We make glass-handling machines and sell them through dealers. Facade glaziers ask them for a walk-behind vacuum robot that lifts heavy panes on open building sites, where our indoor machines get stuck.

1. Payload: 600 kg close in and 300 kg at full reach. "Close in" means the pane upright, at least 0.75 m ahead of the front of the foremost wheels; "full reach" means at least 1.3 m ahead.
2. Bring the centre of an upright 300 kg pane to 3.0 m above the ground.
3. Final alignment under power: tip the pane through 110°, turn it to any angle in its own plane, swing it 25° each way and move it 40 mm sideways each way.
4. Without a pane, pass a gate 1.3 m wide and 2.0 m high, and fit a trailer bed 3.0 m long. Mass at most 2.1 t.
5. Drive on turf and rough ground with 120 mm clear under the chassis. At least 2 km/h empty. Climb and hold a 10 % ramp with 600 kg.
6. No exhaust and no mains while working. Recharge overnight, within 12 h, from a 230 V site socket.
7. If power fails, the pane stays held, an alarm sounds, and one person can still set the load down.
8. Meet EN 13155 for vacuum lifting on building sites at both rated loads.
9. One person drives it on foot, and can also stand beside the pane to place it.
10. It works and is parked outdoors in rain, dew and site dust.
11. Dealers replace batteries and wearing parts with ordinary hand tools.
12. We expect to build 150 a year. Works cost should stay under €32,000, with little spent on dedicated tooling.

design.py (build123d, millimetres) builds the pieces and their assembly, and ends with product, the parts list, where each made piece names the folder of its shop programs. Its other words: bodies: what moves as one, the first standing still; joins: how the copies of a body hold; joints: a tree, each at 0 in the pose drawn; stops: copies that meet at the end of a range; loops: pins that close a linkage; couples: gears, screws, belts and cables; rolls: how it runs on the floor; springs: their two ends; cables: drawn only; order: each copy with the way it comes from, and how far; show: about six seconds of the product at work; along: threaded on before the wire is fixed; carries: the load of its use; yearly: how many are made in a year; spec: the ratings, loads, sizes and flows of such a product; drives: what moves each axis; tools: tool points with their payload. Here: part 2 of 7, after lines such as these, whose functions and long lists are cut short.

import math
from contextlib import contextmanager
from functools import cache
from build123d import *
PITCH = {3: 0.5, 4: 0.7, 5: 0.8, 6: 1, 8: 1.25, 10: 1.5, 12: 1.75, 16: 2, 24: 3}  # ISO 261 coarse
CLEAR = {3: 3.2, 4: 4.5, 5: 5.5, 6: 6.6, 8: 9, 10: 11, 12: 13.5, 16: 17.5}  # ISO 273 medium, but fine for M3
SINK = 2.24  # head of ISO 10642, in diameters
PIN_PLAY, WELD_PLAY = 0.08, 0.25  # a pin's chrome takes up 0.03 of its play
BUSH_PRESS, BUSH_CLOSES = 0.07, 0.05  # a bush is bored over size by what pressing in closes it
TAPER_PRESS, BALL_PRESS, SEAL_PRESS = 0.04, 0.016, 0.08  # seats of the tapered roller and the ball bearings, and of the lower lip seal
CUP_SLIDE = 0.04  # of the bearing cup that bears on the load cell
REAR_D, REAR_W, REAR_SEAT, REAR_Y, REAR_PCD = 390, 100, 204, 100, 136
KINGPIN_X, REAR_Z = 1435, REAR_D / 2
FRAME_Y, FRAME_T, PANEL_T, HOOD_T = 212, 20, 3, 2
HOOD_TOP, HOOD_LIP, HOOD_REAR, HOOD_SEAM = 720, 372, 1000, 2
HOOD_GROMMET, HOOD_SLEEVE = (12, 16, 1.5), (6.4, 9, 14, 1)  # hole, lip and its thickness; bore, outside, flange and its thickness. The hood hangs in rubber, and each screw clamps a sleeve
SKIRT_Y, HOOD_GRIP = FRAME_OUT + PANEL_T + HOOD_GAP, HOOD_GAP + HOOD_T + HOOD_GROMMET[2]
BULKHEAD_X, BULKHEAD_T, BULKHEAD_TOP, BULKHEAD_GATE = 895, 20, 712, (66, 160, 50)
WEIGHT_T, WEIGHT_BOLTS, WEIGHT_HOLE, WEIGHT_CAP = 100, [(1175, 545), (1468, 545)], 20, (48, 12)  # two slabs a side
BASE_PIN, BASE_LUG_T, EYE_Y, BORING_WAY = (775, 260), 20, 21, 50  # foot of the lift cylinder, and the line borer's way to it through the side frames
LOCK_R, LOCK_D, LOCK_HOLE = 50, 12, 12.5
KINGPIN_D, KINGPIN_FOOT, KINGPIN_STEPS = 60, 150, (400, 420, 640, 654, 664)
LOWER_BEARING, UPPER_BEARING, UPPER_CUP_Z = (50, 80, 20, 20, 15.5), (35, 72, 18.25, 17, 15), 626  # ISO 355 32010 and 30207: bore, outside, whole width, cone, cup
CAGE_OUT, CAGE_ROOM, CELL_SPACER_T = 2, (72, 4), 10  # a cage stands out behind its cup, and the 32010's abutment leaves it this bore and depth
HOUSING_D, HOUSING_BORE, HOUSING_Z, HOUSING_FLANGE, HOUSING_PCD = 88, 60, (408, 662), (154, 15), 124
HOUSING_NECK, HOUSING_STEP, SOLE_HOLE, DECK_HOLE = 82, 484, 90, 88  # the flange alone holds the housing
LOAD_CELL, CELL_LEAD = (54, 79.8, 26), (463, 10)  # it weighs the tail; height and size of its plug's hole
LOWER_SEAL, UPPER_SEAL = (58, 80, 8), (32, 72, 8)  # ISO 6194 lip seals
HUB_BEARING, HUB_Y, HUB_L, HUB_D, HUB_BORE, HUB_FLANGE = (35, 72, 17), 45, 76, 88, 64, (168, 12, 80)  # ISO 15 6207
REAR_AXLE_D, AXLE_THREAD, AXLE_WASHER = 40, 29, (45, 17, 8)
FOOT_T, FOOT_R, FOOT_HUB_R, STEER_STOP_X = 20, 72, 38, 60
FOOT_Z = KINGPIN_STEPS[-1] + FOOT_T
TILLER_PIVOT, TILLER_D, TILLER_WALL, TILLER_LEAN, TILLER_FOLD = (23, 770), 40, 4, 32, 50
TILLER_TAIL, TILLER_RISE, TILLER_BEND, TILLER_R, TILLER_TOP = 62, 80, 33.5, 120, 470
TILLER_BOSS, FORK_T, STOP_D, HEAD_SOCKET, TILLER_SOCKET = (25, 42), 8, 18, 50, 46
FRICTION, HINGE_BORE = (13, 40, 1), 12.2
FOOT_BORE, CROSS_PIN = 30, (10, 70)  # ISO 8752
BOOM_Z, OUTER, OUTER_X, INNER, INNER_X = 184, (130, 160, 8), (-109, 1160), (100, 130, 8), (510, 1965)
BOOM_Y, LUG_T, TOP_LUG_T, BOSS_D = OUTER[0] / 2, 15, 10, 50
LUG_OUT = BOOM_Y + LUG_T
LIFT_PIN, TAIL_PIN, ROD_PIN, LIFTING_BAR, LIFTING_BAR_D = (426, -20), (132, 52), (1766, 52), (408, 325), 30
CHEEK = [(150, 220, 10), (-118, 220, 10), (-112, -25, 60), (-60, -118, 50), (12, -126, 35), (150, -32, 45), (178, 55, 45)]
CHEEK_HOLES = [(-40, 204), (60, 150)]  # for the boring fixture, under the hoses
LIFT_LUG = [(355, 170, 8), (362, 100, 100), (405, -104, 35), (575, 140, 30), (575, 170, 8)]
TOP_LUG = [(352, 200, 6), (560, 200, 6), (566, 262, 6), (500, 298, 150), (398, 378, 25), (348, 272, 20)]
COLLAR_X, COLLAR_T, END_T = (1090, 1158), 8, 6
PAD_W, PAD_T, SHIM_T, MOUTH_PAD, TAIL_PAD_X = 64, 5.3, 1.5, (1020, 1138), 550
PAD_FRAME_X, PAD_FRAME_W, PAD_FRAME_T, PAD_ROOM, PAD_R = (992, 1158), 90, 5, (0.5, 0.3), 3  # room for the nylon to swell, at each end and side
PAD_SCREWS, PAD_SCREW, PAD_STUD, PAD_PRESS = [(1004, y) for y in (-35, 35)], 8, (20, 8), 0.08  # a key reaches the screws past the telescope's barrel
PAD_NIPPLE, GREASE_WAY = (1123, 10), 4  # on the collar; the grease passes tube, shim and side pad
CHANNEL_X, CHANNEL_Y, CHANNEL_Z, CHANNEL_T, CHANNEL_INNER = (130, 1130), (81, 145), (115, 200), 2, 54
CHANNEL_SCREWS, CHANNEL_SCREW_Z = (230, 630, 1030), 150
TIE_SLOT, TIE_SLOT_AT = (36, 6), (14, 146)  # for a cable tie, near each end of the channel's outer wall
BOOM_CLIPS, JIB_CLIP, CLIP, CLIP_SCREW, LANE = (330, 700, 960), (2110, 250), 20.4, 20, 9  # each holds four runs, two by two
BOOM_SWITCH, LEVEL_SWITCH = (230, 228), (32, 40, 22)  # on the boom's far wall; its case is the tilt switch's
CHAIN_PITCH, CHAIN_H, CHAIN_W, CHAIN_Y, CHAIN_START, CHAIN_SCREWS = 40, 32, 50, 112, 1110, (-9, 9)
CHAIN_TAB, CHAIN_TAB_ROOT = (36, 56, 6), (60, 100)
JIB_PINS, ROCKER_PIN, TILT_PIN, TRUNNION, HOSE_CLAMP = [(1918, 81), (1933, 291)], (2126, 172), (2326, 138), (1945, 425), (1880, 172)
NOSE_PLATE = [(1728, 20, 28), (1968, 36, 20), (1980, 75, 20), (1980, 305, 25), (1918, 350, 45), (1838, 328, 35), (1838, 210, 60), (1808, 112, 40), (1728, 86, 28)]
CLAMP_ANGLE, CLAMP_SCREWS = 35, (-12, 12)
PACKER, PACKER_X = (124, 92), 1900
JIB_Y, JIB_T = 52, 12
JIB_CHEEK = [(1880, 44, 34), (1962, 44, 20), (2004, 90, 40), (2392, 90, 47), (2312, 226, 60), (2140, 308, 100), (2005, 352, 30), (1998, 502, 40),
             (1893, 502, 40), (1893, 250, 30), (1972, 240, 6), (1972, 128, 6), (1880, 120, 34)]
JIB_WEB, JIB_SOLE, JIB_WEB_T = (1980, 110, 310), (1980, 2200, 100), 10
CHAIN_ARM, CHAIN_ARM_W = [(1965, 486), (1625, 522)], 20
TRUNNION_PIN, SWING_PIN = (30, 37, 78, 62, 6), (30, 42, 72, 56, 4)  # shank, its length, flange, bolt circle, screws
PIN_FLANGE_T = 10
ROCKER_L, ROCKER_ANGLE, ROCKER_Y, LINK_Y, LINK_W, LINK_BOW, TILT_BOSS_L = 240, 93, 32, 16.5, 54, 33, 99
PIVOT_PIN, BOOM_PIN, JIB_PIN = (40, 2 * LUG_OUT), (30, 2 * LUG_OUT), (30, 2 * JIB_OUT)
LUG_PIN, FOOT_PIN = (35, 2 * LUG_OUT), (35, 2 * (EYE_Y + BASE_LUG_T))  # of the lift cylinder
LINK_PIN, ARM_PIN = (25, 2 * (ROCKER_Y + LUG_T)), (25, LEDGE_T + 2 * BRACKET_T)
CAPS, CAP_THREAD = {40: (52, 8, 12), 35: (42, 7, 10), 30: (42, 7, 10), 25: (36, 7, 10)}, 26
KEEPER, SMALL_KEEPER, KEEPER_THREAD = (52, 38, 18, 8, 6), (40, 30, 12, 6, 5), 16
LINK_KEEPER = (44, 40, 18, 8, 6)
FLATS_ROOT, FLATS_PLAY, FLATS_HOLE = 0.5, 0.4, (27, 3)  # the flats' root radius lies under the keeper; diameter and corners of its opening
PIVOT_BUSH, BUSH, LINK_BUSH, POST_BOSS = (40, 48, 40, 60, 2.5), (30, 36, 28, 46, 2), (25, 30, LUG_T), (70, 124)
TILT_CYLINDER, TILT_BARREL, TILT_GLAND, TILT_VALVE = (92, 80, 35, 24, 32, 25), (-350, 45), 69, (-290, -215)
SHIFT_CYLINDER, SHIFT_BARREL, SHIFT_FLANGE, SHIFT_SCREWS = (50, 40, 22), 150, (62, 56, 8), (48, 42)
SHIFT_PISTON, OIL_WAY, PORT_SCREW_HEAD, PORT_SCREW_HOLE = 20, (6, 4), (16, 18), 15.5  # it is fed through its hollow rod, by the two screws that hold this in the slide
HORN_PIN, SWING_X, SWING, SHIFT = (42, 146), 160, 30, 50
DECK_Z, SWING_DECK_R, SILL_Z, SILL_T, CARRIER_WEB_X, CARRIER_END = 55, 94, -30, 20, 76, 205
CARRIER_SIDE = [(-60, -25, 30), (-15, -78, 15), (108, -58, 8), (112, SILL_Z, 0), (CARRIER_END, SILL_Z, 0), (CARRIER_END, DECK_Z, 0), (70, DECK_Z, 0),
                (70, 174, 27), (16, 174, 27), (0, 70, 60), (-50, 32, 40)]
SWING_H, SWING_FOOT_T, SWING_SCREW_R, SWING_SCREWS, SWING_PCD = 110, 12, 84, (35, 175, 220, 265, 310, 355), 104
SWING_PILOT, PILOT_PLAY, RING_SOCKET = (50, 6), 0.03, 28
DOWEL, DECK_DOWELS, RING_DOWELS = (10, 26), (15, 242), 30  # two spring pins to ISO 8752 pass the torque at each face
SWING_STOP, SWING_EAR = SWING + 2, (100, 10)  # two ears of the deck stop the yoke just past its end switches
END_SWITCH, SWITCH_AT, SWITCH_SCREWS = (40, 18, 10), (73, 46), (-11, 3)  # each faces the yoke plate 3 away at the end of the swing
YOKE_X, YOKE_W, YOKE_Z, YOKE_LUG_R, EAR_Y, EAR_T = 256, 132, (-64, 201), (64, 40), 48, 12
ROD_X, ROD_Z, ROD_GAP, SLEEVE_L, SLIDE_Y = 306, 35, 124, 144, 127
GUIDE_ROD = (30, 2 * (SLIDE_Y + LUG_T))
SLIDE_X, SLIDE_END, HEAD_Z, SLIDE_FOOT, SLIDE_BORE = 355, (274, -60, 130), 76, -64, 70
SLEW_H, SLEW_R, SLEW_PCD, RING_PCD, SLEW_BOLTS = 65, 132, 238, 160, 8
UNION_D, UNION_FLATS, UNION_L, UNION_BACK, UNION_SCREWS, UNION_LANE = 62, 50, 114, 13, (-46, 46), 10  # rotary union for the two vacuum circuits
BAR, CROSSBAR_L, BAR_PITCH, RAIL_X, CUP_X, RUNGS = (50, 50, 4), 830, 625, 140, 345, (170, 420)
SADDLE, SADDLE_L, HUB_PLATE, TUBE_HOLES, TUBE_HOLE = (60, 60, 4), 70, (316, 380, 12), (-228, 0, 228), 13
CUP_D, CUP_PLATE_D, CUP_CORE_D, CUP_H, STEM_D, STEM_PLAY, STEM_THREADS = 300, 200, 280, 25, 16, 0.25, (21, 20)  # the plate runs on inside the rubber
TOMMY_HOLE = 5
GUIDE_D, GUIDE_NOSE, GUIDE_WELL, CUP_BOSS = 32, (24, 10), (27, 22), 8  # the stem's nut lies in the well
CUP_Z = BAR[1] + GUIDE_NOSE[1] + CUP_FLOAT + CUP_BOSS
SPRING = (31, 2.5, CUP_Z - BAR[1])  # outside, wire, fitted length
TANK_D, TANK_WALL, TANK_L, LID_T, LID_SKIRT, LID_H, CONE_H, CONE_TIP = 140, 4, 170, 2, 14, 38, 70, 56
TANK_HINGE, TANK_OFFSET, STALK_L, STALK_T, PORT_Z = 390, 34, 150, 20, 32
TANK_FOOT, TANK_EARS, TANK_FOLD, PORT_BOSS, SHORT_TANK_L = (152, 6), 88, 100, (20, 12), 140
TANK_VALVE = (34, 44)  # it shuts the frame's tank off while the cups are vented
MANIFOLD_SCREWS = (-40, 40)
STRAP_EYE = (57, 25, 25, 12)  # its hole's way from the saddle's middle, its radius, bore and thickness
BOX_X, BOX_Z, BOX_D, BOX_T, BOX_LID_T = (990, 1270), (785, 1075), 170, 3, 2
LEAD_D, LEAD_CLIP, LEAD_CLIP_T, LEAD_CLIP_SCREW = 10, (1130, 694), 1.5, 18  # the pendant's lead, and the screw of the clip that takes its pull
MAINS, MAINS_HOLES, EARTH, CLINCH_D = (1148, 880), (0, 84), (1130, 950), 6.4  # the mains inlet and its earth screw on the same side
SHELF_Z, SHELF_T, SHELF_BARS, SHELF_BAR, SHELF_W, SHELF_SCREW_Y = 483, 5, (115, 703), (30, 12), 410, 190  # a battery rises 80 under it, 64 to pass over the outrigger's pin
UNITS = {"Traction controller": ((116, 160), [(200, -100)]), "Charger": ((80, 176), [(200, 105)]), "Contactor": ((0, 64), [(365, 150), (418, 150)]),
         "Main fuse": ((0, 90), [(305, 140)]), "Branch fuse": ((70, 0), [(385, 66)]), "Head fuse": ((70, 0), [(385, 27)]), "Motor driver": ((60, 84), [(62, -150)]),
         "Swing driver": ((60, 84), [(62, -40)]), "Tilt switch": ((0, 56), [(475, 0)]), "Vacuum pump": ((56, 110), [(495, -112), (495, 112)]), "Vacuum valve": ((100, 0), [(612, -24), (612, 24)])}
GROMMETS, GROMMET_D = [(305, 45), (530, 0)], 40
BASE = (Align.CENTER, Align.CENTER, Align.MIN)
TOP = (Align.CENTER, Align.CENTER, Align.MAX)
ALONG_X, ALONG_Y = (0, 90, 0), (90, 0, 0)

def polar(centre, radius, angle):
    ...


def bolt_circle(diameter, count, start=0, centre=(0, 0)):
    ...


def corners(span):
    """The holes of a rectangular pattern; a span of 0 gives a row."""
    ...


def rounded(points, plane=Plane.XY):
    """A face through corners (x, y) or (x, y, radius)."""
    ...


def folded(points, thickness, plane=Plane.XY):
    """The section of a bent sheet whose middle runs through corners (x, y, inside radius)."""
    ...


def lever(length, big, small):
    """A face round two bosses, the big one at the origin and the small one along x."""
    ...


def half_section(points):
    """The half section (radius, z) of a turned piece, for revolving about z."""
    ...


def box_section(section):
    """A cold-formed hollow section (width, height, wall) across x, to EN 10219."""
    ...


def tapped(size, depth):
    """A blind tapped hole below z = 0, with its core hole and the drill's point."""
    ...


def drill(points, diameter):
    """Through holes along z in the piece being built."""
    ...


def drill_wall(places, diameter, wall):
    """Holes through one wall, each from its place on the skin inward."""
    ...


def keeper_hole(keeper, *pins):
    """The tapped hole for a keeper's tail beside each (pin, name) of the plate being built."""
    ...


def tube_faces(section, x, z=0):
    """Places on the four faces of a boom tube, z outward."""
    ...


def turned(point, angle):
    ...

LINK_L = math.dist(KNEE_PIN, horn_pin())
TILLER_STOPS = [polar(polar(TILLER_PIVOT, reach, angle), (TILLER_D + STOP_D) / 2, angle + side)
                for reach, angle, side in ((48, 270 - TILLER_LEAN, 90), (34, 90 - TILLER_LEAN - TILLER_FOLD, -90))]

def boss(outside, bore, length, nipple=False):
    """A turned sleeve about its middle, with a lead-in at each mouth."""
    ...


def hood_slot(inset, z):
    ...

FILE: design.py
# ---------------------------------------------------------------- steering and tiller
@cache
def make_kingpin():
    collar, seat, thread, neck, top = KINGPIN_STEPS
    r, lip, tight, journal = KINGPIN_D / 2, LOWER_SEAL[0] / 2, (LOWER_BEARING[0] + TAPER_PRESS) / 2, UPPER_BEARING[0] / 2
    past, stub, end = seat + LOWER_BEARING[2], FOOT_BORE / 2 - 0.02, FOOT_Z - 0.5
    with BuildPart() as pin:
        revolve(half_section([(0, KINGPIN_FOOT), (r - 2, KINGPIN_FOOT), (r, KINGPIN_FOOT + 2), (r, collar - 2), (lip, collar), (lip, seat - 2), (lip - 0.7, seat), (tight, seat), (tight, past),
                              (24, past + 4), (24, UPPER_CUP_Z - 18), (journal, UPPER_CUP_Z - 6), (journal, neck - 1), (journal - 1, neck), (UPPER_SEAL[0] / 2, neck), (UPPER_SEAL[0] / 2, top),
                              (stub, top), (stub, end - 0.5), (stub - 0.5, end), (0, end)]), Axis.Z)
        drill_wall([Location((0, 0, REAR_Z), ALONG_Y)], REAR_AXLE_D + WELD_PLAY, r)
        drill_wall([Location((0, 0, top + FOOT_T / 2), ALONG_Y)], CROSS_PIN[0], r)
    return pin.part


# The lower cup slides in its seat and bears on the load cell by a spacer; the locknut leaves 0.05 of end play, so that the upper bearing adds nothing to the reading.
SPACER_Z = KINGPIN_STEPS[1] + LOWER_BEARING[2]
CELL_Z = SPACER_Z + CELL_SPACER_T
HOUSING_SEATS = [(LOWER_BEARING[1] + CUP_SLIDE, CELL_Z + LOAD_CELL[2] - HOUSING_Z[0]), (UPPER_BEARING[1] - TAPER_PRESS, HOUSING_Z[1] - UPPER_CUP_Z)]  # bore, depth


@cache
def make_cell_spacer():
    """Its rim stands on the bearing's cup, clear of cone and cage, and its back carries the whole face of the load cell."""
    r, bore, (room, depth), top = LOAD_CELL[1] / 2, LOAD_CELL[0] / 2, CAGE_ROOM, CELL_SPACER_T
    with BuildPart() as spacer:
        revolve(half_section([(room / 2, 0), (r - 0.5, 0), (r, 0.5), (r, top - 0.5), (r - 0.5, top), (bore + 0.5, top), (bore, top - 0.5), (bore, depth), (room / 2, depth)]), Axis.Z)
    return spacer.part


@cache
def make_kingpin_housing():
    r, neck, (low, high), bore, room = HOUSING_D / 2, HOUSING_NECK / 2, HOUSING_Z, HOUSING_BORE / 2, CAGE_ROOM[1]
    lower, upper = ([(outside, 1), (outside - 1, 0), (d / 2 + 1, 0), (d / 2, 1), (d / 2, depth)] for outside, (d, depth) in zip((r, neck), HOUSING_SEATS))
    seat, depth = upper[-1]
    lower += [(bore, lower[-1][1])]
    upper += [(seat - room, depth), (seat - room, depth + room), (bore, depth + room)]
    with BuildPart() as housing:
        revolve(half_section([(x, low + z) for x, z in lower] + [(x, high - z) for x, z in upper[::-1]] + [(neck, HOUSING_STEP + r - neck), (r, HOUSING_STEP)]), Axis.Z)
        drill_wall([Location((-r, 0, CELL_LEAD[0]), ALONG_X)], CELL_LEAD[1], r - LOWER_BEARING[1] / 2)
    return housing.part


@cache
def make_kingpin_flange():
    with BuildPart() as flange:
        Cylinder(HOUSING_FLANGE[0] / 2, HOUSING_FLANGE[1], align=BASE)
        drill([(0, 0)], HOUSING_D + WELD_PLAY)
        drill(bolt_circle(HOUSING_PCD, 4, 45), CLEAR[12])
    return flange.part


@cache
def make_rear_axle():
    r, seat, end = REAR_AXLE_D / 2, HUB_BEARING[0] / 2, HUB_Y + HUB_L - 4
    tip = HUB_Y + HUB_L + AXLE_THREAD
    half = [(r, HUB_Y), (seat, HUB_Y), (seat, end - 0.5), (seat - 0.5, end), (6.6, end), (6.6, end + 4), (8, end + 4), (8, tip - 1.5), (6.5, tip), (0, tip)]
    with BuildPart() as axle:
        revolve(half_section(half + [(x, -z) for x, z in half[::-1]]), Axis.Z)
    return axle.part


HUB_SEAT = (HUB_BEARING[1] - BALL_PRESS, HUB_BEARING[2])


@cache
def make_hub_barrel():
    r, seat, width = HUB_D / 2, HUB_SEAT[0] / 2, HUB_SEAT[1]
    half = [(r, 1), (r - 1, 0), (seat + 0.5, 0), (seat, 0.5), (seat, width), (HUB_BORE / 2, width)]
    with BuildPart() as barrel:
        revolve(half_section(half + [(x, HUB_L - z) for x, z in half[::-1]]), Axis.Z)
    return barrel.part


@cache
def make_hub_flange():
    with BuildPart() as flange:
        Cylinder(HUB_FLANGE[0] / 2, HUB_FLANGE[1], align=BASE)
        drill([(0, 0)], HUB_D + WELD_PLAY)
        drill(bolt_circle(REAR_PCD, 5, 10), 12)
    return flange.part


@cache
def make_hub_spacer():
    return boss(45, HUB_BEARING[0] + 0.3, HUB_L - 2 * HUB_BEARING[2])


@cache
def make_axle_washer():
    return boss(*AXLE_WASHER)


@cache
def make_tiller_foot():
    with BuildPart() as foot:
        with BuildSketch():
            Circle(FOOT_R)
            with Locations((-9, 0)):  # these two edges meet the steering stop
                Rectangle(2 * FOOT_R, 2 * FOOT_R, align=(Align.MIN, Align.CENTER), mode=Mode.SUBTRACT)
            Circle(FOOT_HUB_R)
            Circle(FOOT_BORE / 2, mode=Mode.SUBTRACT)
        extrude(amount=FOOT_T)
        drill_wall([Location((0, 0, FOOT_T / 2), ALONG_Y)], CROSS_PIN[0], FOOT_HUB_R)
    return foot.part


@cache
def make_tiller_fork():
    x, z = TILLER_PIVOT
    with BuildPart() as fork:
        extrude(rounded([(-60, FOOT_Z), (20, FOOT_Z), (x + 26, z - 64, 20), (x + 64, z - 24, 18), (x + 8, z + 40, 24), (x - 48, z - 44, 80), (-60, FOOT_Z + 10)]), FORK_T)
        drill([TILLER_PIVOT], HINGE_BORE)
        drill(TILLER_STOPS, STOP_D + 0.2)
    return fork.part


@cache
def make_tiller_stop():
    with BuildPart() as stop:
        Cylinder(STOP_D / 2, TILLER_BOSS[1] + 2 * (FRICTION[2] + FORK_T))
    return stop.part


TILLER_KNEE = polar((-TILLER_R, TILLER_RISE), TILLER_R, TILLER_BEND)
TILLER_END = polar(TILLER_KNEE, TILLER_TOP, 90 + TILLER_BEND)
GRIP_BOLT = polar(TILLER_END, -HEAD_SOCKET / 2, 90 + TILLER_BEND)


@cache
def make_tiller():
    with BuildPart() as tiller:
        with BuildLine(Plane.XZ):
            rise = Line((0, -TILLER_TAIL), (0, TILLER_RISE))
            JernArc((0, TILLER_RISE), (0, 1), TILLER_R, TILLER_BEND)
            Line(TILLER_KNEE, TILLER_END)
        with BuildSketch(Plane.XY.offset(-TILLER_TAIL)):
            Circle(TILLER_D / 2)
            Circle(TILLER_D / 2 - TILLER_WALL, mode=Mode.SUBTRACT)
        sweep()
        drill_wall([Location((0, 0, 0), ALONG_Y)], TILLER_BOSS[0] + WELD_PLAY, TILLER_D)
        drill_wall([Location((GRIP_BOLT[0], 0, GRIP_BOLT[1]), ALONG_Y)], CLEAR[8], TILLER_D)
        drill_wall([Location((-TILLER_D / 2, 0, TILLER_SOCKET), ALONG_X)], 12, 2 * TILLER_WALL)  # M12 x 1.5 for the lead's socket
    return tiller.part


@cache
def make_tiller_boss():
    return boss(TILLER_BOSS[0], HINGE_BORE, TILLER_BOSS[1])


# ---------------------------------------------------------------- pins, caps and bushes
def pin(diameter, length, keeper=None):
    """A hardened pin, tapped at each end for a cap, or at its top for a keeper."""
    with BuildPart() as part:
        Cylinder((diameter - PIN_PLAY) / 2, length)
        chamfer(part.edges().filter_by(GeomType.CIRCLE), 1)
        with Locations(Rot(180, 0, 0) * Pos(0, 0, length / 2), *[Pos(0, 0, length / 2)] * (not keeper)):
            add(tapped(CAPS[diameter][2], CAP_THREAD), mode=Mode.SUBTRACT)
        if keeper:
            with Locations(*[(x, y, length / 2) for x, y in corners((0, keeper[2]))]):
                add(tapped(keeper[3], KEEPER_THREAD), mode=Mode.SUBTRACT)
    return part.part


@cache
def make_pivot_pin():
    return pin(*PIVOT_PIN, KEEPER)


@cache
def make_boom_pin():
    return pin(*BOOM_PIN)


@cache
def make_jib_pin():
    return pin(*JIB_PIN, SMALL_KEEPER)


@cache
def make_lift_pin():
    return pin(*LUG_PIN, KEEPER)


@cache
def make_foot_pin():
    return pin(*FOOT_PIN, KEEPER)


@cache
def make_link_pin():
    """Longer than its lugs by the keeper, in which its two flats stand."""
    (diameter, length), (_, _, flats, _, thickness) = LINK_PIN, LINK_KEEPER
    with BuildPart() as part:
        add(pin(diameter, length + thickness))
        with BuildSketch(Plane.YZ):
            with Locations(*[(y, (length + thickness) / 2) for y, _ in corners((flats + diameter, 0))]):
                RectangleRounded(diameter, 2 * (thickness + FLATS_ROOT), FLATS_ROOT)
        extrude(amount=diameter, both=True, mode=Mode.SUBTRACT)
    return part.part


@cache
def make_outrigger_pin():
    return pin(*ARM_PIN)


@cache
def make_guide_rod():
    return pin(*GUIDE_ROD)


def cap(diameter, thickness, screw):
    with BuildPart() as part:
        Cylinder(diameter / 2, thickness, align=BASE)
        chamfer(part.edges().sort_by(Axis.Z)[-1], 1)
        with Locations((0, 0, thickness)):
            CounterSinkHole(CLEAR[screw] / 2, screw * SINK / 2, counter_sink_angle=90)
    return part.part


@cache
def make_pivot_cap():
    return cap(*CAPS[40])


@cache
def make_pin_cap():
    return cap(*CAPS[30])


@cache
def make_small_cap():
    return cap(*CAPS[25])


@cache
def make_weight_cap():
    return cap(*WEIGHT_CAP, 16)


def keeper_screws(keeper):
    return corners((0, keeper[2])) + [(keeper[1], 0)]


def keeper_plate(keeper):
    diameter, tail, _, screw, thickness = keeper
    with BuildPart() as plate:
        extrude(lever(tail, diameter / 2, screw + 3), thickness)
        drill(keeper_screws(keeper), CLEAR[screw])
    return plate.part


@cache
def make_pin_keeper():
    return keeper_plate(KEEPER)


@cache
def make_small_keeper():
    return keeper_plate(SMALL_KEEPER)


@cache
def make_link_keeper():
    diameter, tail, flats, screw, thickness = LINK_KEEPER
    with BuildPart() as plate:
        extrude(lever(tail, diameter / 2, screw + 3), thickness)
        with BuildSketch() as opening:
            Circle(FLATS_HOLE[0] / 2)
            Rectangle(diameter, flats + FLATS_PLAY, mode=Mode.INTERSECT)
            fillet(opening.vertices().filter_by(lambda v: abs(v.Y) > flats / 2), FLATS_HOLE[1])
        extrude(amount=thickness, mode=Mode.SUBTRACT)
        drill([(tail, 0)], CLEAR[screw])
    return plate.part


def flanged_bush(bore, outside, length, flange, thickness):
    """Its flange stands on z = 0."""
    a, b = (bore + BUSH_CLOSES) / 2, (outside + BUSH_PRESS) / 2
    with BuildPart() as bush:
        revolve(half_section([(a, -length), (b - 0.5, -length), (b, 1 - length), (b, 0), (flange / 2, 0), (flange / 2, thickness), (a + 0.5, thickness), (a, thickness - 0.5)]), Axis.Z)
    return bush.part


@cache
def make_pivot_bush():
    return flanged_bush(*PIVOT_BUSH)


@cache
def make_flanged_bush():
    return flanged_bush(*BUSH)


@cache
def make_link_bush():
    return boss(LINK_BUSH[1] + BUSH_PRESS, LINK_BUSH[0] + BUSH_CLOSES, LINK_BUSH[2])


def flanged_pin(shank, length, flange, circle, screws, nipple=False):
    r = (shank - PIN_PLAY) / 2
    with BuildPart() as part:
        revolve(half_section([(0, -length), (r - 1, -length), (r, 1 - length), (r, 0), (flange / 2, 0), (flange / 2, PIN_FLANGE_T - 1), (flange / 2 - 1, PIN_FLANGE_T), (0, PIN_FLANGE_T)]), Axis.Z)
        drill(bolt_circle(circle, screws), CLEAR[6])
        if nipple:  # the grease runs through the pin and comes back along its bush
            drill([(0, 0)], 6 - PITCH[6])
            with Locations((0, 0, PIN_FLANGE_T)):
                add(tapped(6, 8), mode=Mode.SUBTRACT)
    return part.part


@cache
def make_trunnion_pin():
    return flanged_pin(*TRUNNION_PIN, nipple=True)


@cache
def make_swing_pin():
    return flanged_pin(*SWING_PIN)


# ---------------------------------------------------------------- boom
PAD_SCREW_SEATS = [at * Pos(0, y, 0) for x, y in PAD_SCREWS for at in tube_faces(OUTER, x)]
NIPPLE_WAYS = [at * Pos(0, -PAD_NIPPLE[1], 0) for at in tube_faces(OUTER, PAD_NIPPLE[0])[1::2]]


@cache
def make_outer_boom():
    with BuildPart() as tube:
        extrude(Pos(OUTER_X[0], 0, 0) * box_section(OUTER), OUTER_X[1] - OUTER_X[0])
        with Locations(*PAD_SCREW_SEATS):
            CounterSinkHole(CLEAR[PAD_SCREW] / 2, PAD_SCREW * SINK / 2, OUTER[2] + 1, 90)
        drill_wall(NIPPLE_WAYS, GREASE_WAY, OUTER[2])
        drill_wall([Location((BOOM_SWITCH[0] + x, -BOOM_Y, BOOM_SWITCH[1] - BOOM_Z), ALONG_Y) for _, x in corners(UNITS["Tilt switch"][0])], 5, OUTER[2])
        drill_wall([at for x in BOOM_CLIPS for at in tube_faces(OUTER, x, -CLIP_SCREW)[1::2]], 6, OUTER[2])
        drill_wall([at for x in CHANNEL_SCREWS for at in tube_faces(OUTER, x, CHANNEL_SCREW_Z - BOOM_Z)[1::2]], 6, OUTER[2])
    return tube.part


@cache
def make_boom_end():
    with BuildPart() as plate:
        with BuildSketch():
            RectangleRounded(OUTER[1] - OUTER[2], OUTER[0] - OUTER[2], 1.5 * OUTER[2])
        extrude(amount=END_T)
        drill([(30 - OUTER[1] / 2, 0)], 12)  # drain
    return plate.part


@cache
def make_collar_half():
    y, z, r = (OUTER[0] + COLLAR_T) / 2, (OUTER[1] + COLLAR_T) / 2, 2 * OUTER[2]
    with BuildPart() as half:
        extrude(folded([(-y, 0.5), (-y, z, r), (y, z, r), (y, 0.5)], COLLAR_T, Plane.YZ), COLLAR_X[1] - COLLAR_X[0])
        drill_wall([Location((PAD_NIPPLE[0] - COLLAR_X[0], y, PAD_NIPPLE[1]), ALONG_Y)], 6, COLLAR_T)
    return half.part


@cache
def make_boom_cheek():
    with BuildPart() as cheek:
        extrude(rounded(CHEEK), LUG_T)
        drill([(0, 0)], PIVOT_PIN[0])
        drill([TAIL_PIN], BOOM_PIN[0])
        keeper_hole(KEEPER, ((0, 0), "pivot"))
        drill(CHEEK_HOLES, CLEAR[6])
    return cheek.part


@cache
def make_lift_lug():
    with BuildPart() as lug:
        extrude(rounded(LIFT_LUG), LUG_T)
        drill([LIFT_PIN], LUG_PIN[0])
        keeper_hole(KEEPER, (LIFT_PIN, "lift"))
    return lug.part


@cache
def make_top_lug():
    with BuildPart() as lug:
        extrude(rounded(TOP_LUG), TOP_LUG_T)
    return lug.part


@cache
def make_lifting_bar():
    with BuildPart() as bar:
        Cylinder(LIFTING_BAR_D / 2, OUTER[0])
    return bar.part


@cache
def make_eye_boss():
    return boss(BOSS_D, BOOM_PIN[0], BOOM_Y - EYE_Y)


@cache
def make_lift_boss():
    return boss(BOSS_D, LUG_PIN[0], BOOM_Y - EYE_Y)


@cache
def make_inner_boom():
    with BuildPart() as tube:
        extrude(Pos(INNER_X[0], 0, 0) * box_section(INNER), INNER_X[1] - INNER_X[0])
        drill_wall(tube_faces(INNER, TAIL_PAD_X), PAD_STUD[0], INNER[2])
    return tube.part


def strip(span, width, radius):
    """A face between two places along x."""
    return rounded([(span[i], side * width / 2, radius) for i, side in ((0, -1), (1, -1), (1, 1), (0, 1))])


def mouth_plate(thickness):
    with BuildPart() as plate:
        extrude(strip(MOUTH_PAD, PAD_W, PAD_R), thickness)
        drill([(PAD_NIPPLE[0], -PAD_NIPPLE[1])], GREASE_WAY + 2)
    return plate.part


@cache
def make_pad_frame():
    end, side = PAD_ROOM
    with BuildPart() as frame:
        extrude(strip(PAD_FRAME_X, PAD_FRAME_W, 5), PAD_FRAME_T)
        extrude(strip((MOUTH_PAD[0] - end, MOUTH_PAD[1] + end), PAD_W + 2 * side, PAD_R), PAD_FRAME_T, mode=Mode.SUBTRACT)
        drill(PAD_SCREWS, PAD_SCREW)
    return frame.part


@cache
def make_mouth_pad():
    return mouth_plate(PAD_T)


@cache
def make_mouth_shim():
    return mouth_plate(SHIM_T)


@cache
def make_tail_pad():
    """A puck whose stud sits in the inner boom's wall."""
    r, stud, depth = PAD_W / 2, (PAD_STUD[0] + PAD_PRESS) / 2, PAD_STUD[1]
    with BuildPart() as pad:
        revolve(half_section([(0, -depth), (stud - 1, -depth), (stud, 1 - depth), (stud, 0), (r, 0), (r, PAD_T - 1), (r - 1, PAD_T), (0, PAD_T)]), Axis.Z)
    return pad.part


@cache
def make_tail_shim():
    with BuildPart() as shim:
        Cylinder(PAD_W / 2, SHIM_T, align=BASE)
        drill([(0, 0)], PAD_STUD[0] + 0.5)
    return shim.part


@cache
def make_chain_channel():
    """Alike end for end, so that it serves both sides."""
    t, half, middle = CHANNEL_T, (CHANNEL_X[1] - CHANNEL_X[0]) / 2, sum(CHANNEL_X) / 2
    inner, outer, floor = CHANNEL_Y[0] + t / 2, CHANNEL_Y[1] - t / 2, CHANNEL_Z[0] + t / 2
    with BuildPart() as channel:
        extrude(folded([(inner, CHANNEL_Z[0] + CHANNEL_INNER), (inner, floor, t), (outer, floor, t), (outer, CHANNEL_Z[1])], t, Plane.YZ), half, both=True)
        drill_wall([Location((x - middle, inner, CHANNEL_SCREW_Z), ALONG_Y) for x in CHANNEL_SCREWS], CLEAR[6], t)
        drill_wall([Location((x - middle, outer, CHANNEL_SCREW_Z), ALONG_Y) for x in CHANNEL_SCREWS], CLEAR[6], t)  # for the key
        with BuildSketch(Plane.XZ.offset(-outer)), Locations(*[(end * (half - TIE_SLOT_AT[0]), TIE_SLOT_AT[1]) for end in (-1, 1)]):
            SlotOverall(*TIE_SLOT, rotation=90)
        extrude(amount=t, both=True, mode=Mode.SUBTRACT)
        drill([(end * (CHAIN_START - CHAIN_PITCH / 2 - middle), CHAIN_Y + y) for end in (-1, 1) for y in CHAIN_SCREWS], CLEAR[5])
    return channel.part


@cache
def make_channel_spacer():
    return boss(16, CLEAR[6], CHANNEL_Y[0] - BOOM_Y)


@cache
def make_chain_tab():
    half, reach, (rear, front) = CHAIN_TAB[0] / 2, CHAIN_TAB[1], CHAIN_TAB_ROOT
    with BuildPart() as tab:
        extrude(rounded([(-half, 8, 6), (rear - 8, 8), (rear, 0), (front, 0), (front, 12), (half, reach, 10), (-half, reach, 6)]), CHAIN_TAB[2] / 2, both=True)
        drill([(0, CHAIN_Y - LUG_OUT + y) for y in CHAIN_SCREWS], 5)
    return tab.part


@cache
def make_chain_arm():
    with BuildPart() as arm:
        Box(round(math.dist(*CHAIN_ARM)), CHAIN_ARM_W, LUG_T, align=(Align.MIN, Align.CENTER, Align.MIN))
    return arm.part


# ---------------------------------------------------------------- nose and tilt linkage
@cache
def make_nose_packer():
    with BuildPart() as packer:
        with BuildSketch():
            RectangleRounded(*PACKER, 10)
        extrude(amount=BOOM_Y - INNER[0] / 2)
    return packer.part


CLAMP_HOLES = [polar(HOSE_CLAMP, x, -CLAMP_ANGLE) for x in CLAMP_SCREWS]


@cache
def make_nose_plate():
    with BuildPart() as plate:
        extrude(rounded(NOSE_PLATE), LUG_T)
        drill([ROD_PIN, *JIB_PINS], BOOM_PIN[0])
        drill(CLAMP_HOLES, 6)
    return plate.part


@cache
def make_jib_cheek():
    with BuildPart() as cheek:
        extrude(rounded(JIB_CHEEK), JIB_T)
        drill([*JIB_PINS, ROCKER_PIN, TILT_PIN], JIB_PIN[0])
        drill([TRUNNION], TRUNNION_PIN[0])
        keeper_hole(SMALL_KEEPER, (ROCKER_PIN, "jib"), (TILT_PIN, "jib"))
        drill(bolt_circle(*TRUNNION_PIN[3:], centre=TRUNNION) + [(JIB_CLIP[0], JIB_CLIP[1] - CLIP_SCREW)], 6)
    return cheek.part


@cache
def make_jib_web():
    with BuildPart() as web:
        Box(JIB_WEB[2] - JIB_WEB[1], 2 * JIB_Y, JIB_WEB_T, align=BASE)
    return web.part


@cache
def make_jib_sole():
    with BuildPart() as sole:
        Box(JIB_SOLE[1] - JIB_SOLE[0], 2 * JIB_Y, JIB_WEB_T, align=BASE)
    return sole.part


@cache
def make_rocker_plate():
    with BuildPart() as plate:
        extrude(lever(ROCKER_L, 38, 27), LUG_T)
        drill([(0, 0)], BOSS_D + WELD_PLAY)
        drill([(ROCKER_L, 0)], LINK_PIN[0])
        keeper_hole(LINK_KEEPER, ((ROCKER_L, 0), "knee"))
    return plate.part


@cache
def make_tilt_boss():
    return boss(BOSS_D, BUSH[1], TILT_BOSS_L, nipple=True)


@cache
def make_tilt_link():
    with BuildPart() as link:
        with BuildSketch():
            with BuildLine(mode=Mode.PRIVATE):
                bow = ThreePointArc((0, 0), (LINK_L / 2, LINK_BOW), (LINK_L, 0))
            SlotArc(bow, LINK_W)
        extrude(amount=LUG_T, dir=(0, 0, 1))
        drill([(0, 0), (LINK_L, 0)], LINK_BUSH[1])
    return link.part


@cache
def make_link_spacer():
    return boss(40, LINK_PIN[0] + 0.2, TILT_CYLINDER[4])


# ---------------------------------------------------------------- head
@cache
def make_carrier_side():
    with BuildPart() as side:
        extrude(rounded(CARRIER_SIDE), LUG_T)
        drill([(0, 0)], BOSS_D + WELD_PLAY)
        drill([HORN_PIN], LINK_PIN[0])
        keeper_hole(LINK_KEEPER, (HORN_PIN, "horn"))
    return side.part


FOOT_SCREWS, FOOT_DOWELS = ([polar((0, 0), SWING_SCREW_R, angle) for angle in angles] for angles in (SWING_SCREWS, DECK_DOWELS))
LUG_DOWELS = bolt_circle(SWING_PCD, 2, RING_DOWELS)

SWITCH_PLACES = [Rot(0, 0, side * SWING) * Pos(SWITCH_AT[0], side * SWITCH_AT[1], 0) for side in (-1, 1)]  # under the deck, from the swing's axis


@cache
def make_carrier_deck():
    reach, radius = SWING_EAR
    ear = SWING_STOP + math.degrees(math.acos((YOKE_X - SWING_X - radius) / reach))
    with BuildPart() as deck:
        with BuildSketch():
            Circle(SWING_DECK_R)
            with PolarLocations(reach / 2, 2, -ear, 4 * ear):
                SlotCenterToCenter(reach, 2 * radius)
        extrude(amount=LUG_T)
        drill([(0, 0)], SWING_PILOT[0])
        drill(FOOT_SCREWS, 10)
        drill(FOOT_DOWELS, DOWEL[0])
        drill([(at * Pos(x, 0, 0)).position for at in SWITCH_PLACES for x in SWITCH_SCREWS], 5)
    return deck.part


@cache
def make_carrier_sill():
    with BuildPart() as sill:
        extrude(rounded([(x - SWING_X, y * ROCKER_Y) for x, y in ((CARRIER_WEB_X, -1), (CARRIER_END, -1), (CARRIER_END, 1), (CARRIER_WEB_X, 1))]), SILL_T)
        drill([(0, 0)], BUSH[1])
    return sill.part


@cache
def make_carrier_web():
    with BuildPart() as web:
        Box(DECK_Z - SILL_Z - SILL_T, 2 * ROCKER_Y, LUG_T, align=BASE)
    return web.part


def yoke_lug(radius):
    reach, half = YOKE_X - SWING_X, YOKE_LUG_R[0]
    return rounded([(reach, -half), (reach, half), (-radius, radius, radius * 0.9), (-radius, -radius, radius * 0.9)])


@cache
def make_upper_yoke_lug():
    with BuildPart() as lug:
        extrude(yoke_lug(YOKE_LUG_R[0]), LUG_T)
        drill([(0, 0)], SWING_PIN[0])
        drill(bolt_circle(*SWING_PIN[3:]), 6)
        drill(bolt_circle(SWING_PCD, 6), CLEAR[10])
        drill(LUG_DOWELS, DOWEL[0])
    return lug.part


@cache
def make_lower_yoke_lug():
    with BuildPart() as lug:
        extrude(yoke_lug(YOKE_LUG_R[1]), LUG_T)
        drill([(0, 0)], SWING_PIN[0])
        drill(bolt_circle(*SWING_PIN[3:]), 6)
    return lug.part


@cache
def make_yoke_plate():
    with BuildPart() as plate:
        with BuildSketch():
            RectangleRounded(YOKE_Z[1] - YOKE_Z[0], YOKE_W, 6)
        extrude(amount=LUG_T)
    return plate.part


@cache
def make_yoke_ear():
    back, reach = YOKE_X + LUG_T - ROD_X, ROD_GAP / 2 + 34
    with BuildPart() as ear:
        extrude(rounded([(back, -reach), (34, -reach, 34), (34, reach, 34), (back, reach)]), EAR_T)
        drill(corners((0, ROD_GAP)), BOSS_D + WELD_PLAY)
        drill([(0, 0)], SHIFT_CYLINDER[0] + WELD_PLAY)
        drill(corners(SHIFT_SCREWS), 6)
    return ear.part


@cache
def make_guide_sleeve():
    return boss(BOSS_D, BUSH[1], SLEEVE_L, nipple=True)


@cache
def make_slide_plate():
    half, foot = SLIDE_Y + LUG_T + 5, HEAD_Z - SLIDE_FOOT
    with BuildPart() as plate:
        extrude(rounded([(foot, -half, 20), (foot, half, 20), (-half, half, half), (-half, -half, half)]), LUG_T)
        drill([(0, 0)], SLIDE_BORE)
        drill(bolt_circle(SLEW_PCD, SLEW_BOLTS, 22.5), CLEAR[10])
        drill([(0, y) for y in UNION_SCREWS], 5)
    return plate.part


@cache
def make_slide_end():
    back, low, high = SLIDE_END
    with BuildPart() as end:
        extrude(rounded([(back, low, 32), (SLIDE_X, low), (SLIDE_X, high), (back, high, 32)]), LUG_T)
        drill([(ROD_X, ROD_Z + z) for _, z in corners((0, ROD_GAP))], GUIDE_ROD[0])
        drill([(ROD_X, ROD_Z)], PORT_SCREW_HOLE)
    return end.part


# ---------------------------------------------------------------- cup frame and vacuum tanks
@cache
def make_crossbar():
    with BuildPart() as bar:
        extrude(box_section(BAR), CROSSBAR_L / 2, both=True)
        drill(corners((2 * CUP_X, 0)), GUIDE_D + WELD_PLAY)
        drill_wall([Location((x, 0, 0), ALONG_Y) for x in TUBE_HOLES], TUBE_HOLE, BAR[0])
    return bar.part


@cache
def make_middle_arm():
    root = RAIL_X + BAR[0] / 2
    with BuildPart() as arm:
        extrude(Pos(root, 0, 0) * box_section(BAR), CROSSBAR_L / 2 - root)
        drill([(CUP_X, 0)], GUIDE_D + WELD_PLAY)
    return arm.part


@cache
def make_frame_rail():
    with BuildPart() as rail:
        extrude(box_section(BAR), BAR_PITCH - SADDLE[0] / 2, both=True)
    return rail.part


@cache
def make_frame_rung():
    with BuildPart() as rung:
        extrude(box_section(BAR), RAIL_X - BAR[0] / 2, both=True)
        drill_wall([Location((x, -BAR[0] / 2, 0), ALONG_Y) for x in MANIFOLD_SCREWS], 4, BAR[2])
    return rung.part


@cache
def make_bar_saddle():
    with BuildPart() as saddle:
        extrude(box_section(SADDLE), SADDLE_L / 2, both=True)
    return saddle.part


@cache
def make_strap_eye():
    """Flat on the back of a saddle, where z = 0; its hole lies toward +y."""
    reach, r, bore, thickness = STRAP_EYE
    with BuildPart() as eye:
        extrude(rounded([(-r, -25), (r, -25), (r, reach + r, r), (-r, reach + r, r)]), -thickness)
        drill([(0, reach)], bore)
    return eye.part


@cache
def make_hub_plate():
    with BuildPart() as plate:
        with BuildSketch():
            RectangleRounded(*HUB_PLATE[:2], 15)
        extrude(amount=HUB_PLATE[2])
        with BuildSketch():  # its flats turn the union's sleeve, and leave it free to find its own centre
            Circle(UNION_D / 2 + 1)
            Rectangle(UNION_FLATS + 2, 2 * UNION_D, mode=Mode.INTERSECT)
        extrude(amount=HUB_PLATE[2], mode=Mode.SUBTRACT)
        drill(bolt_circle(RING_PCD, SLEW_BOLTS, 22.5), CLEAR[12])
    return plate.part


@cache
def make_cup_guide():
    r, nose, well, bore, top = GUIDE_D / 2, GUIDE_NOSE[0] / 2, GUIDE_WELL[0] / 2, (STEM_D + STEM_PLAY) / 2, BAR[1] + GUIDE_NOSE[1]
    with BuildPart() as guide:
        revolve(half_section([(well, 0), (r - 0.5, 0), (r, 0.5), (r, BAR[1]), (nose, BAR[1]), (nose, top - 0.5), (nose - 0.5, top), (bore + 0.5, top), (bore, top - 0.5),
                              (bore, GUIDE_WELL[1] + 0.5), (bore + 0.5, GUIDE_WELL[1]), (well, GUIDE_WELL[1])]), Axis.Z)
    return guide.part


@cache
def make_cup_stem():
    """M16 without a neck at the cup, where it bends most; it bottoms in the cup, with thread lock."""
    r, length, (top, tail) = STEM_D / 2, CUP_Z - CUP_BOSS - GUIDE_WELL[1], STEM_THREADS
    with BuildPart() as stem:
        revolve(half_section([(0, -length - tail), (4.8, -length - tail), (6, 1.2 - length - tail), (6, -length - 3), (4.7, -length - 3), (4.7, -length), (r, -length),
                              (r, top - 1.5), (r - 1.5, top), (0, top)]), Axis.Z)
        drill_wall([Location((0, 0, 6 - length), ALONG_Y)], TOMMY_HOLE, r)
    return stem.part


@cache
def make_cup_spring():
    with BuildPart() as spring:
        Cylinder(SPRING[0] / 2, SPRING[2], align=BASE)
        Hole(SPRING[0] / 2 - SPRING[1])
    return spring.part


def tank_shell(length):
    with BuildPart() as shell:
        Cylinder(TANK_D / 2, length, align=BASE)
        Hole(TANK_D / 2 - TANK_WALL)
        drill_wall([Location((TANK_D / 2, 0, PORT_Z), ALONG_X)], PORT_BOSS[0] + WELD_PLAY, TANK_WALL)
    return shell.part


@cache
def make_tank_shell():
    return tank_shell(TANK_L)


@cache
def make_short_tank_shell():
    return tank_shell(SHORT_TANK_L)


@cache
def make_port_boss():
    """A flat seat for the fitting's O-ring."""
    with BuildPart() as port:
        Cylinder(PORT_BOSS[0] / 2, PORT_BOSS[1], align=TOP)
        chamfer(port.edges().filter_by(GeomType.CIRCLE), 0.5)
        drill([(0, 0)], 10)  # M10 x 1
    return port.part


LID_R = (TANK_D + WELD_PLAY + LID_T) / 2
LID_LINE = [(0, 0), (LID_R, 0, 22), (LID_R, LID_H)]
CONE_LINE = [(0, 0), (CONE_TIP / 2, 0, 8), (LID_R, CONE_H, 30), (LID_R, CONE_H + 10 + LID_SKIRT)]


@cache
def make_tank_lid():
    with BuildPart() as lid:
        revolve(folded(LID_LINE, LID_T, Plane.XZ), Axis.Z)
    return lid.part


@cache
def make_tank_cone():
    with BuildPart() as cone:
        revolve(folded(CONE_LINE, LID_T, Plane.XZ), Axis.Z)
    return cone.part


@cache
def make_tank_foot():
    with BuildPart() as foot:
        with BuildSketch():
            Circle(TANK_FOOT[0] / 2)
            SlotCenterToCenter(2 * TANK_EARS, 22)
        extrude(amount=TANK_FOOT[1])
        drill(bolt_circle(2 * TANK_EARS, 2), CLEAR[6])
    return foot.part


@cache
def make_tank_stalk():
    """Its two nibs meet the rail: one with the tank upright, one with it folded behind the cups."""
    reach, half = TANK_OFFSET, 16
    with BuildPart() as stalk:
        extrude(rounded([(-half, STALK_L), (-half, 0), turned((reach, -half), -TANK_FOLD), turned((reach, -8), -TANK_FOLD), (0, -22), (22, -22, 22), (22, 0), (reach, 8), (reach, half), (half, 40, 20), (half, STALK_L)]), STALK_T / 2, both=True)
        drill([(0, 0)], HINGE_BORE)
    return stalk.part


@cache
def make_tank_lug():
    with BuildPart() as lug:
        extrude(rounded([(TANK_OFFSET, -17), (TANK_OFFSET, 17), (-22, 22, 20), (-22, -22, 20)]), FORK_T)
        drill([(0, 0)], HINGE_BORE)
    return lug.part


# ---------------------------------------------------------------- standard parts
def socket(part_top, across, depth):
    """A hexagon socket sunk into the head of the screw being built."""
    extrude(rounded(bolt_circle(across / math.cos(math.radians(30)), 6), Plane.XY.offset(part_top)), -depth, mode=Mode.SUBTRACT)


def shank(size, length):
    return [(0, -length), (size / 2 - 0.6, -length), (size / 2, 0.6 - length)]


SPANNER, HEX_KEY = {5: 8, 8: 13, 12: 18, 14: 19, 16: 24, 24: 36}, {3: 2, 4: 2.5, 5: 3, 6: 4, 8: 5, 10: 6, 12: 8, 16: 10}


@cache
def make_cap_screw(size, length):
    r = {6: 10, 8: 13, 10: 16, 12: 18}[size] / 2
    with BuildPart() as screw:
        revolve(half_section([*shank(size, length), (size / 2, 0), (r, 0), (r, 0.9 * size), (r - 0.09 * size, size), (0, size)]), Axis.Z)
        socket(size, {6: 5, 8: 6, 10: 8, 12: 10}[size], 0.55 * size)
    return screw.part


@cache
def make_button_screw(size, length):
    r, high = {3: 5.7, 4: 7.6, 5: 9.5, 6: 10.5, 8: 14, 10: 17.5}[size] / 2, 0.55 * size
    with BuildPart() as screw:
        revolve(half_section([*shank(size, length), (size / 2, 0), (r, 0), (r, 0.15 * high), (0.8 * r, 0.65 * high), (0.45 * r, high), (0, high)]), Axis.Z)
        socket(high, HEX_KEY[size], 0.6 * high)
    return screw.part


@cache
def make_sunk_screw(size, length):
    r = size * SINK / 2
    with BuildPart() as screw:
        revolve(half_section([*shank(size, length), (size / 2, size / 2 - r), (r, 0), (0, 0)]), Axis.Z)
        socket(0, HEX_KEY[size], 0.44 * size)
    return screw.part


def hexagon(size):
    return rounded(bolt_circle(SPANNER[size] / math.cos(math.radians(30)), 6))


@cache
def make_bolt(size, length):
    with BuildPart() as bolt:
        extrude(hexagon(size), {8: 5.3, 12: 7.5}[size])
        revolve(half_section([*shank(size, length), (size / 2, 0), (0, 0)]), Axis.Z)
    return bolt.part


@cache
def make_nut(size, locking=True):
    high = {5: 4.7, 8: 6.8, 12: 10.8, 16: 14.8}[size]
    with BuildPart() as nut:
        extrude(hexagon(size), high)
        if locking:
            with Locations((0, 0, high)):
                Cone(0.47 * SPANNER[size], 0.4 * SPANNER[size], 0.3 * size, align=BASE)
        Hole(size / 2)
    return nut.part


@cache
def make_thin_nut(size):
    with BuildPart() as nut:
        extrude(hexagon(size), size / 2)
        Hole(size / 2)
    return nut.part


@cache
def make_clinch_nut():
    with BuildPart() as nut:
        revolve(half_section([(2.5, -0.9), (CLINCH_D / 2, -0.9), (CLINCH_D / 2, 0), (4.35, 0), (4.35, 2), (2.5, 2)]), Axis.Z)
    return nut.part


@cache
def make_ring(bore, outside, thickness):
    """Washers, seals and sleeves."""
    with BuildPart() as ring:
        Cylinder(outside / 2, thickness, align=BASE)
        Hole(bore / 2)
    return ring.part


@cache
def make_threaded_rod(size, length):
    with BuildPart() as rod:
        revolve(half_section([*shank(size, length), (size / 2, 0), (0, 0)]), Axis.Z)
    return rod.part


def ball_race(play):
    """The line between a ball bearing's rings; the balls are drawn as a ridge on the inner one"""
    land, crown, width = 23.5 + play, 32 + play, HUB_BEARING[2]
    return [(land, 0), (land, 3 - play), (crown, 3 - play), (crown, width - 3 + play), (land, width - 3 + play), (land, width)]


@cache
def make_hub_bearing_inner_ring():
    with BuildPart() as ring:
        revolve(half_section([*ball_race(0), (HUB_BEARING[0] / 2, HUB_BEARING[2]), (HUB_BEARING[0] / 2, 0)]), Axis.Z)
    return ring.part


@cache
def make_hub_bearing_outer_ring():
    with BuildPart() as ring:
        revolve(half_section([*ball_race(0.05), (HUB_BEARING[1] / 2, HUB_BEARING[2]), (HUB_BEARING[1] / 2, 0)]), Axis.Z)
    return ring.part


@cache
def make_bearing_cone(bore, outside, width, cone_width, cup_width):
    """Its rollers and cage are drawn as one ring with it"""
    r, cage = outside / 2, width + CAGE_OUT
    with BuildPart() as cone:
        revolve(half_section([(bore / 2, 0), (r - 10, 0), (r - 3.05, width - cup_width), (r - 7.05, width), (r - 7.6, cage), (r - 9.6, cage), (r - 9.6, cone_width), (bore / 2, cone_width)]), Axis.Z)
    return cone.part


@cache
def make_bearing_cup(bore, outside, width, cone_width, cup_width):
    r = outside / 2
    with BuildPart() as cup:
        revolve(half_section([(r - 3, width - cup_width), (r, width - cup_width), (r, width), (r - 7, width)]), Axis.Z)
    return cup.part


@cache
def make_locknut():
    with BuildPart() as nut:
        Cylinder(26, 8, align=BASE)
        Hole(UPPER_BEARING[0] / 2)
        with PolarLocations(26, 4):
            Box(4, 5, 20, mode=Mode.SUBTRACT)
    return nut.part


@cache
def make_grease_nipple():
    with BuildPart() as nipple:
        revolve(half_section([(0, -5), (3, -5), (3, 0), (4, 0), (4, 4), (2, 6), (3.2, 8), (2, 10), (0, 10)]), Axis.Z)
    return nipple.part


@cache
def make_push_fitting():
    with BuildPart() as fitting:
        revolve(half_section([(3, -6), (5, -6), (5, 0), (7.5, 0), (7.5, 14), (6, 14), (6, 18), (4, 18), (4, 4), (3, 4)]), Axis.Z)
    return fitting.part


@cache
def make_tank_valve():
    r, top = TANK_VALVE[0] / 2, TANK_VALVE[1]
    with BuildPart() as valve:
        revolve(half_section([(3, -6), (5, -6), (5, 0), (7.5, 0), (7.5, 8), (r, 10), (r, top - 18), (7.5, top - 16), (7.5, top - 4), (6, top - 4), (6, top), (4, top), (4, top - 14), (3, top - 14)]), Axis.Z)
    return valve.part


@cache
def make_tiller_plug():
    """Socket and angled plug; the lead leaves toward -x."""
    with BuildPart() as plug:
        revolve(half_section([(0, -6), (6, -6), (6, 0), (8, 0), (8, 6), (7, 6), (7, 20, 3), (0, 20)]), Axis.Z)
        with Locations(Location((0, 0, 13), (0, -90, 0))):
            Cylinder(5, 24, align=BASE)
    return plug.part


@cache
def make_grommet():
    r = GROMMET_D / 2
    with BuildPart() as grommet:
        revolve(half_section([(r - 3, -2), (r + 0.6, -2), (r + 0.6, 0), (r, 0), (r, SHELF_T), (r + 3, SHELF_T), (r + 3, SHELF_T + 2), (r - 3, SHELF_T + 2)]), Axis.Z)
    return grommet.part


@cache
def make_hood_grommet():
    """In a skirt whose outside is z = 0."""
    (hole, lip, t), bore = HOOD_GROMMET, HOOD_SLEEVE[1] / 2
    barb = hole / 2 + 0.8
    with BuildPart() as grommet:
        revolve(half_section([(bore, -HOOD_T - t), (hole / 2, -HOOD_T - t), (barb, -HOOD_T), (hole / 2, -HOOD_T), (hole / 2, 0), (lip / 2, 0), (lip / 2, t), (bore, t)]), Axis.Z)
    return grommet.part


@cache
def make_hood_sleeve():
    """Its foot stands on z = 0."""
    bore, outside, flange, t = HOOD_SLEEVE
    with BuildPart() as sleeve:
        revolve(half_section([(bore / 2, 0), (outside / 2, 0), (outside / 2, HOOD_GRIP), (flange / 2, HOOD_GRIP), (flange / 2, HOOD_GRIP + t), (bore / 2, HOOD_GRIP + t)]), Axis.Z)
    return sleeve.part


@cache
def make_tube_plug():
    width, _, wall = BAR
    with BuildPart() as plug:
        with BuildSketch():
            RectangleRounded(width, width, 2 * wall)
        extrude(amount=4)
        with BuildSketch():
            RectangleRounded(width - 2 * wall, width - 2 * wall, wall)
            RectangleRounded(width - 3 * wall, width - 3 * wall, wall / 2, mode=Mode.SUBTRACT)
        extrude(amount=-14)
    return plug.part


@cache
def make_lock_pin(grip):
    """Its balls stand in the 8 beyond the grip."""
    with BuildPart() as lock:
        revolve(half_section([(0, -grip - 8), (LOCK_D / 2 - 1, -grip - 8), (LOCK_D / 2, -grip - 6), (LOCK_D / 2, 0), (9, 0), (9, 4), (5, 8), (5, 18), (10, 22), (10, 28, 3), (0, 28)]), Axis.Z)
    return lock.part


@cache
def make_hose_clip():
    """The runs pass along x; its tab lies toward +y."""
    with BuildPart() as clip:
        with BuildSketch(Plane.YZ):
            with Locations((0, CLIP / 2)):
                RectangleRounded(CLIP, CLIP, 5.4)
            Rectangle(CLIP_SCREW + 8, 1.5, align=(Align.MIN, Align.MIN))
            with Locations((0, CLIP / 2)):
                RectangleRounded(2 * LANE, 2 * LANE, 4.2, mode=Mode.SUBTRACT)
        extrude(amount=7.5, both=True)
        drill([(0, CLIP_SCREW)], CLEAR[6])
    return clip.part


@cache
def make_lead_clip():
    """It stands on its screw's hole; the lead passes along x on the +y side."""
    with BuildPart() as clip:
        with BuildSketch(Plane.YZ):
            with Locations((-6, 0)):
                Rectangle(LEAD_CLIP_SCREW + 6, LEAD_CLIP_T, align=(Align.MIN, Align.MIN))
            with Locations((LEAD_CLIP_SCREW, LEAD_D / 2 + LEAD_CLIP_T)):
                Circle(LEAD_D / 2 + LEAD_CLIP_T)
                Circle(LEAD_D / 2, mode=Mode.SUBTRACT)
        extrude(amount=6, both=True)
        drill([(0, 0)], CLEAR[5])
    return clip.part


@cache
def make_edge_trim(width, height):
    """Round an opening of the valve box, whose outside is z = 0."""
    with BuildPart() as trim:
        for z, thickness, lip in ((0, 1.5, 4), (-BOX_T, BOX_T, 0), (-BOX_T - 1.5, 1.5, 0.6)):
            with BuildSketch(Plane.XY.offset(z)):
                RectangleRounded(width + 2 * lip, height + 2 * lip, 15 + lip)
                RectangleRounded(width - 3, height - 3, 13.5, mode=Mode.SUBTRACT)
            extrude(amount=thickness)
    return trim.part


@cache
def make_slot_trim():
    with BuildPart() as trim:
        for z, thickness, lip in ((0, 1.5, 4), (-HOOD_T, HOOD_T, 0), (-HOOD_T - 1.5, 1.5, 0.6)):
            extrude(hood_slot(-lip, HOOD_TOP + z), thickness)
        extrude(hood_slot(1.5, HOOD_TOP), 2 * HOOD_T, both=True, mode=Mode.SUBTRACT)
    return trim.part


@cache
def make_gate_liner():
    inner, outer, depth = BULKHEAD_GATE
    half = (outer - inner) / 2 - 1
    with BuildPart() as liner:
        extrude(folded([(-half, 0), (-half, 1 - depth, 13), (half, 1 - depth, 13), (half, 0)], 2, Plane.YZ), BULKHEAD_T)
    return liner.part


CLAMP_LANES = (24, 12, -12, -24)


@cache
def make_hose_clamp():
    with BuildPart() as clamp:
        with BuildSketch():
            RectangleRounded(40, 66, 6)
        extrude(amount=22)
        drill([(x, 0) for x in CLAMP_SCREWS], CLEAR[6])
        with Locations(*[(0, y, 11) for y in CLAMP_LANES]):
            Cylinder(4.2, 40, rotation=ALONG_X, mode=Mode.SUBTRACT)
    return clamp.part
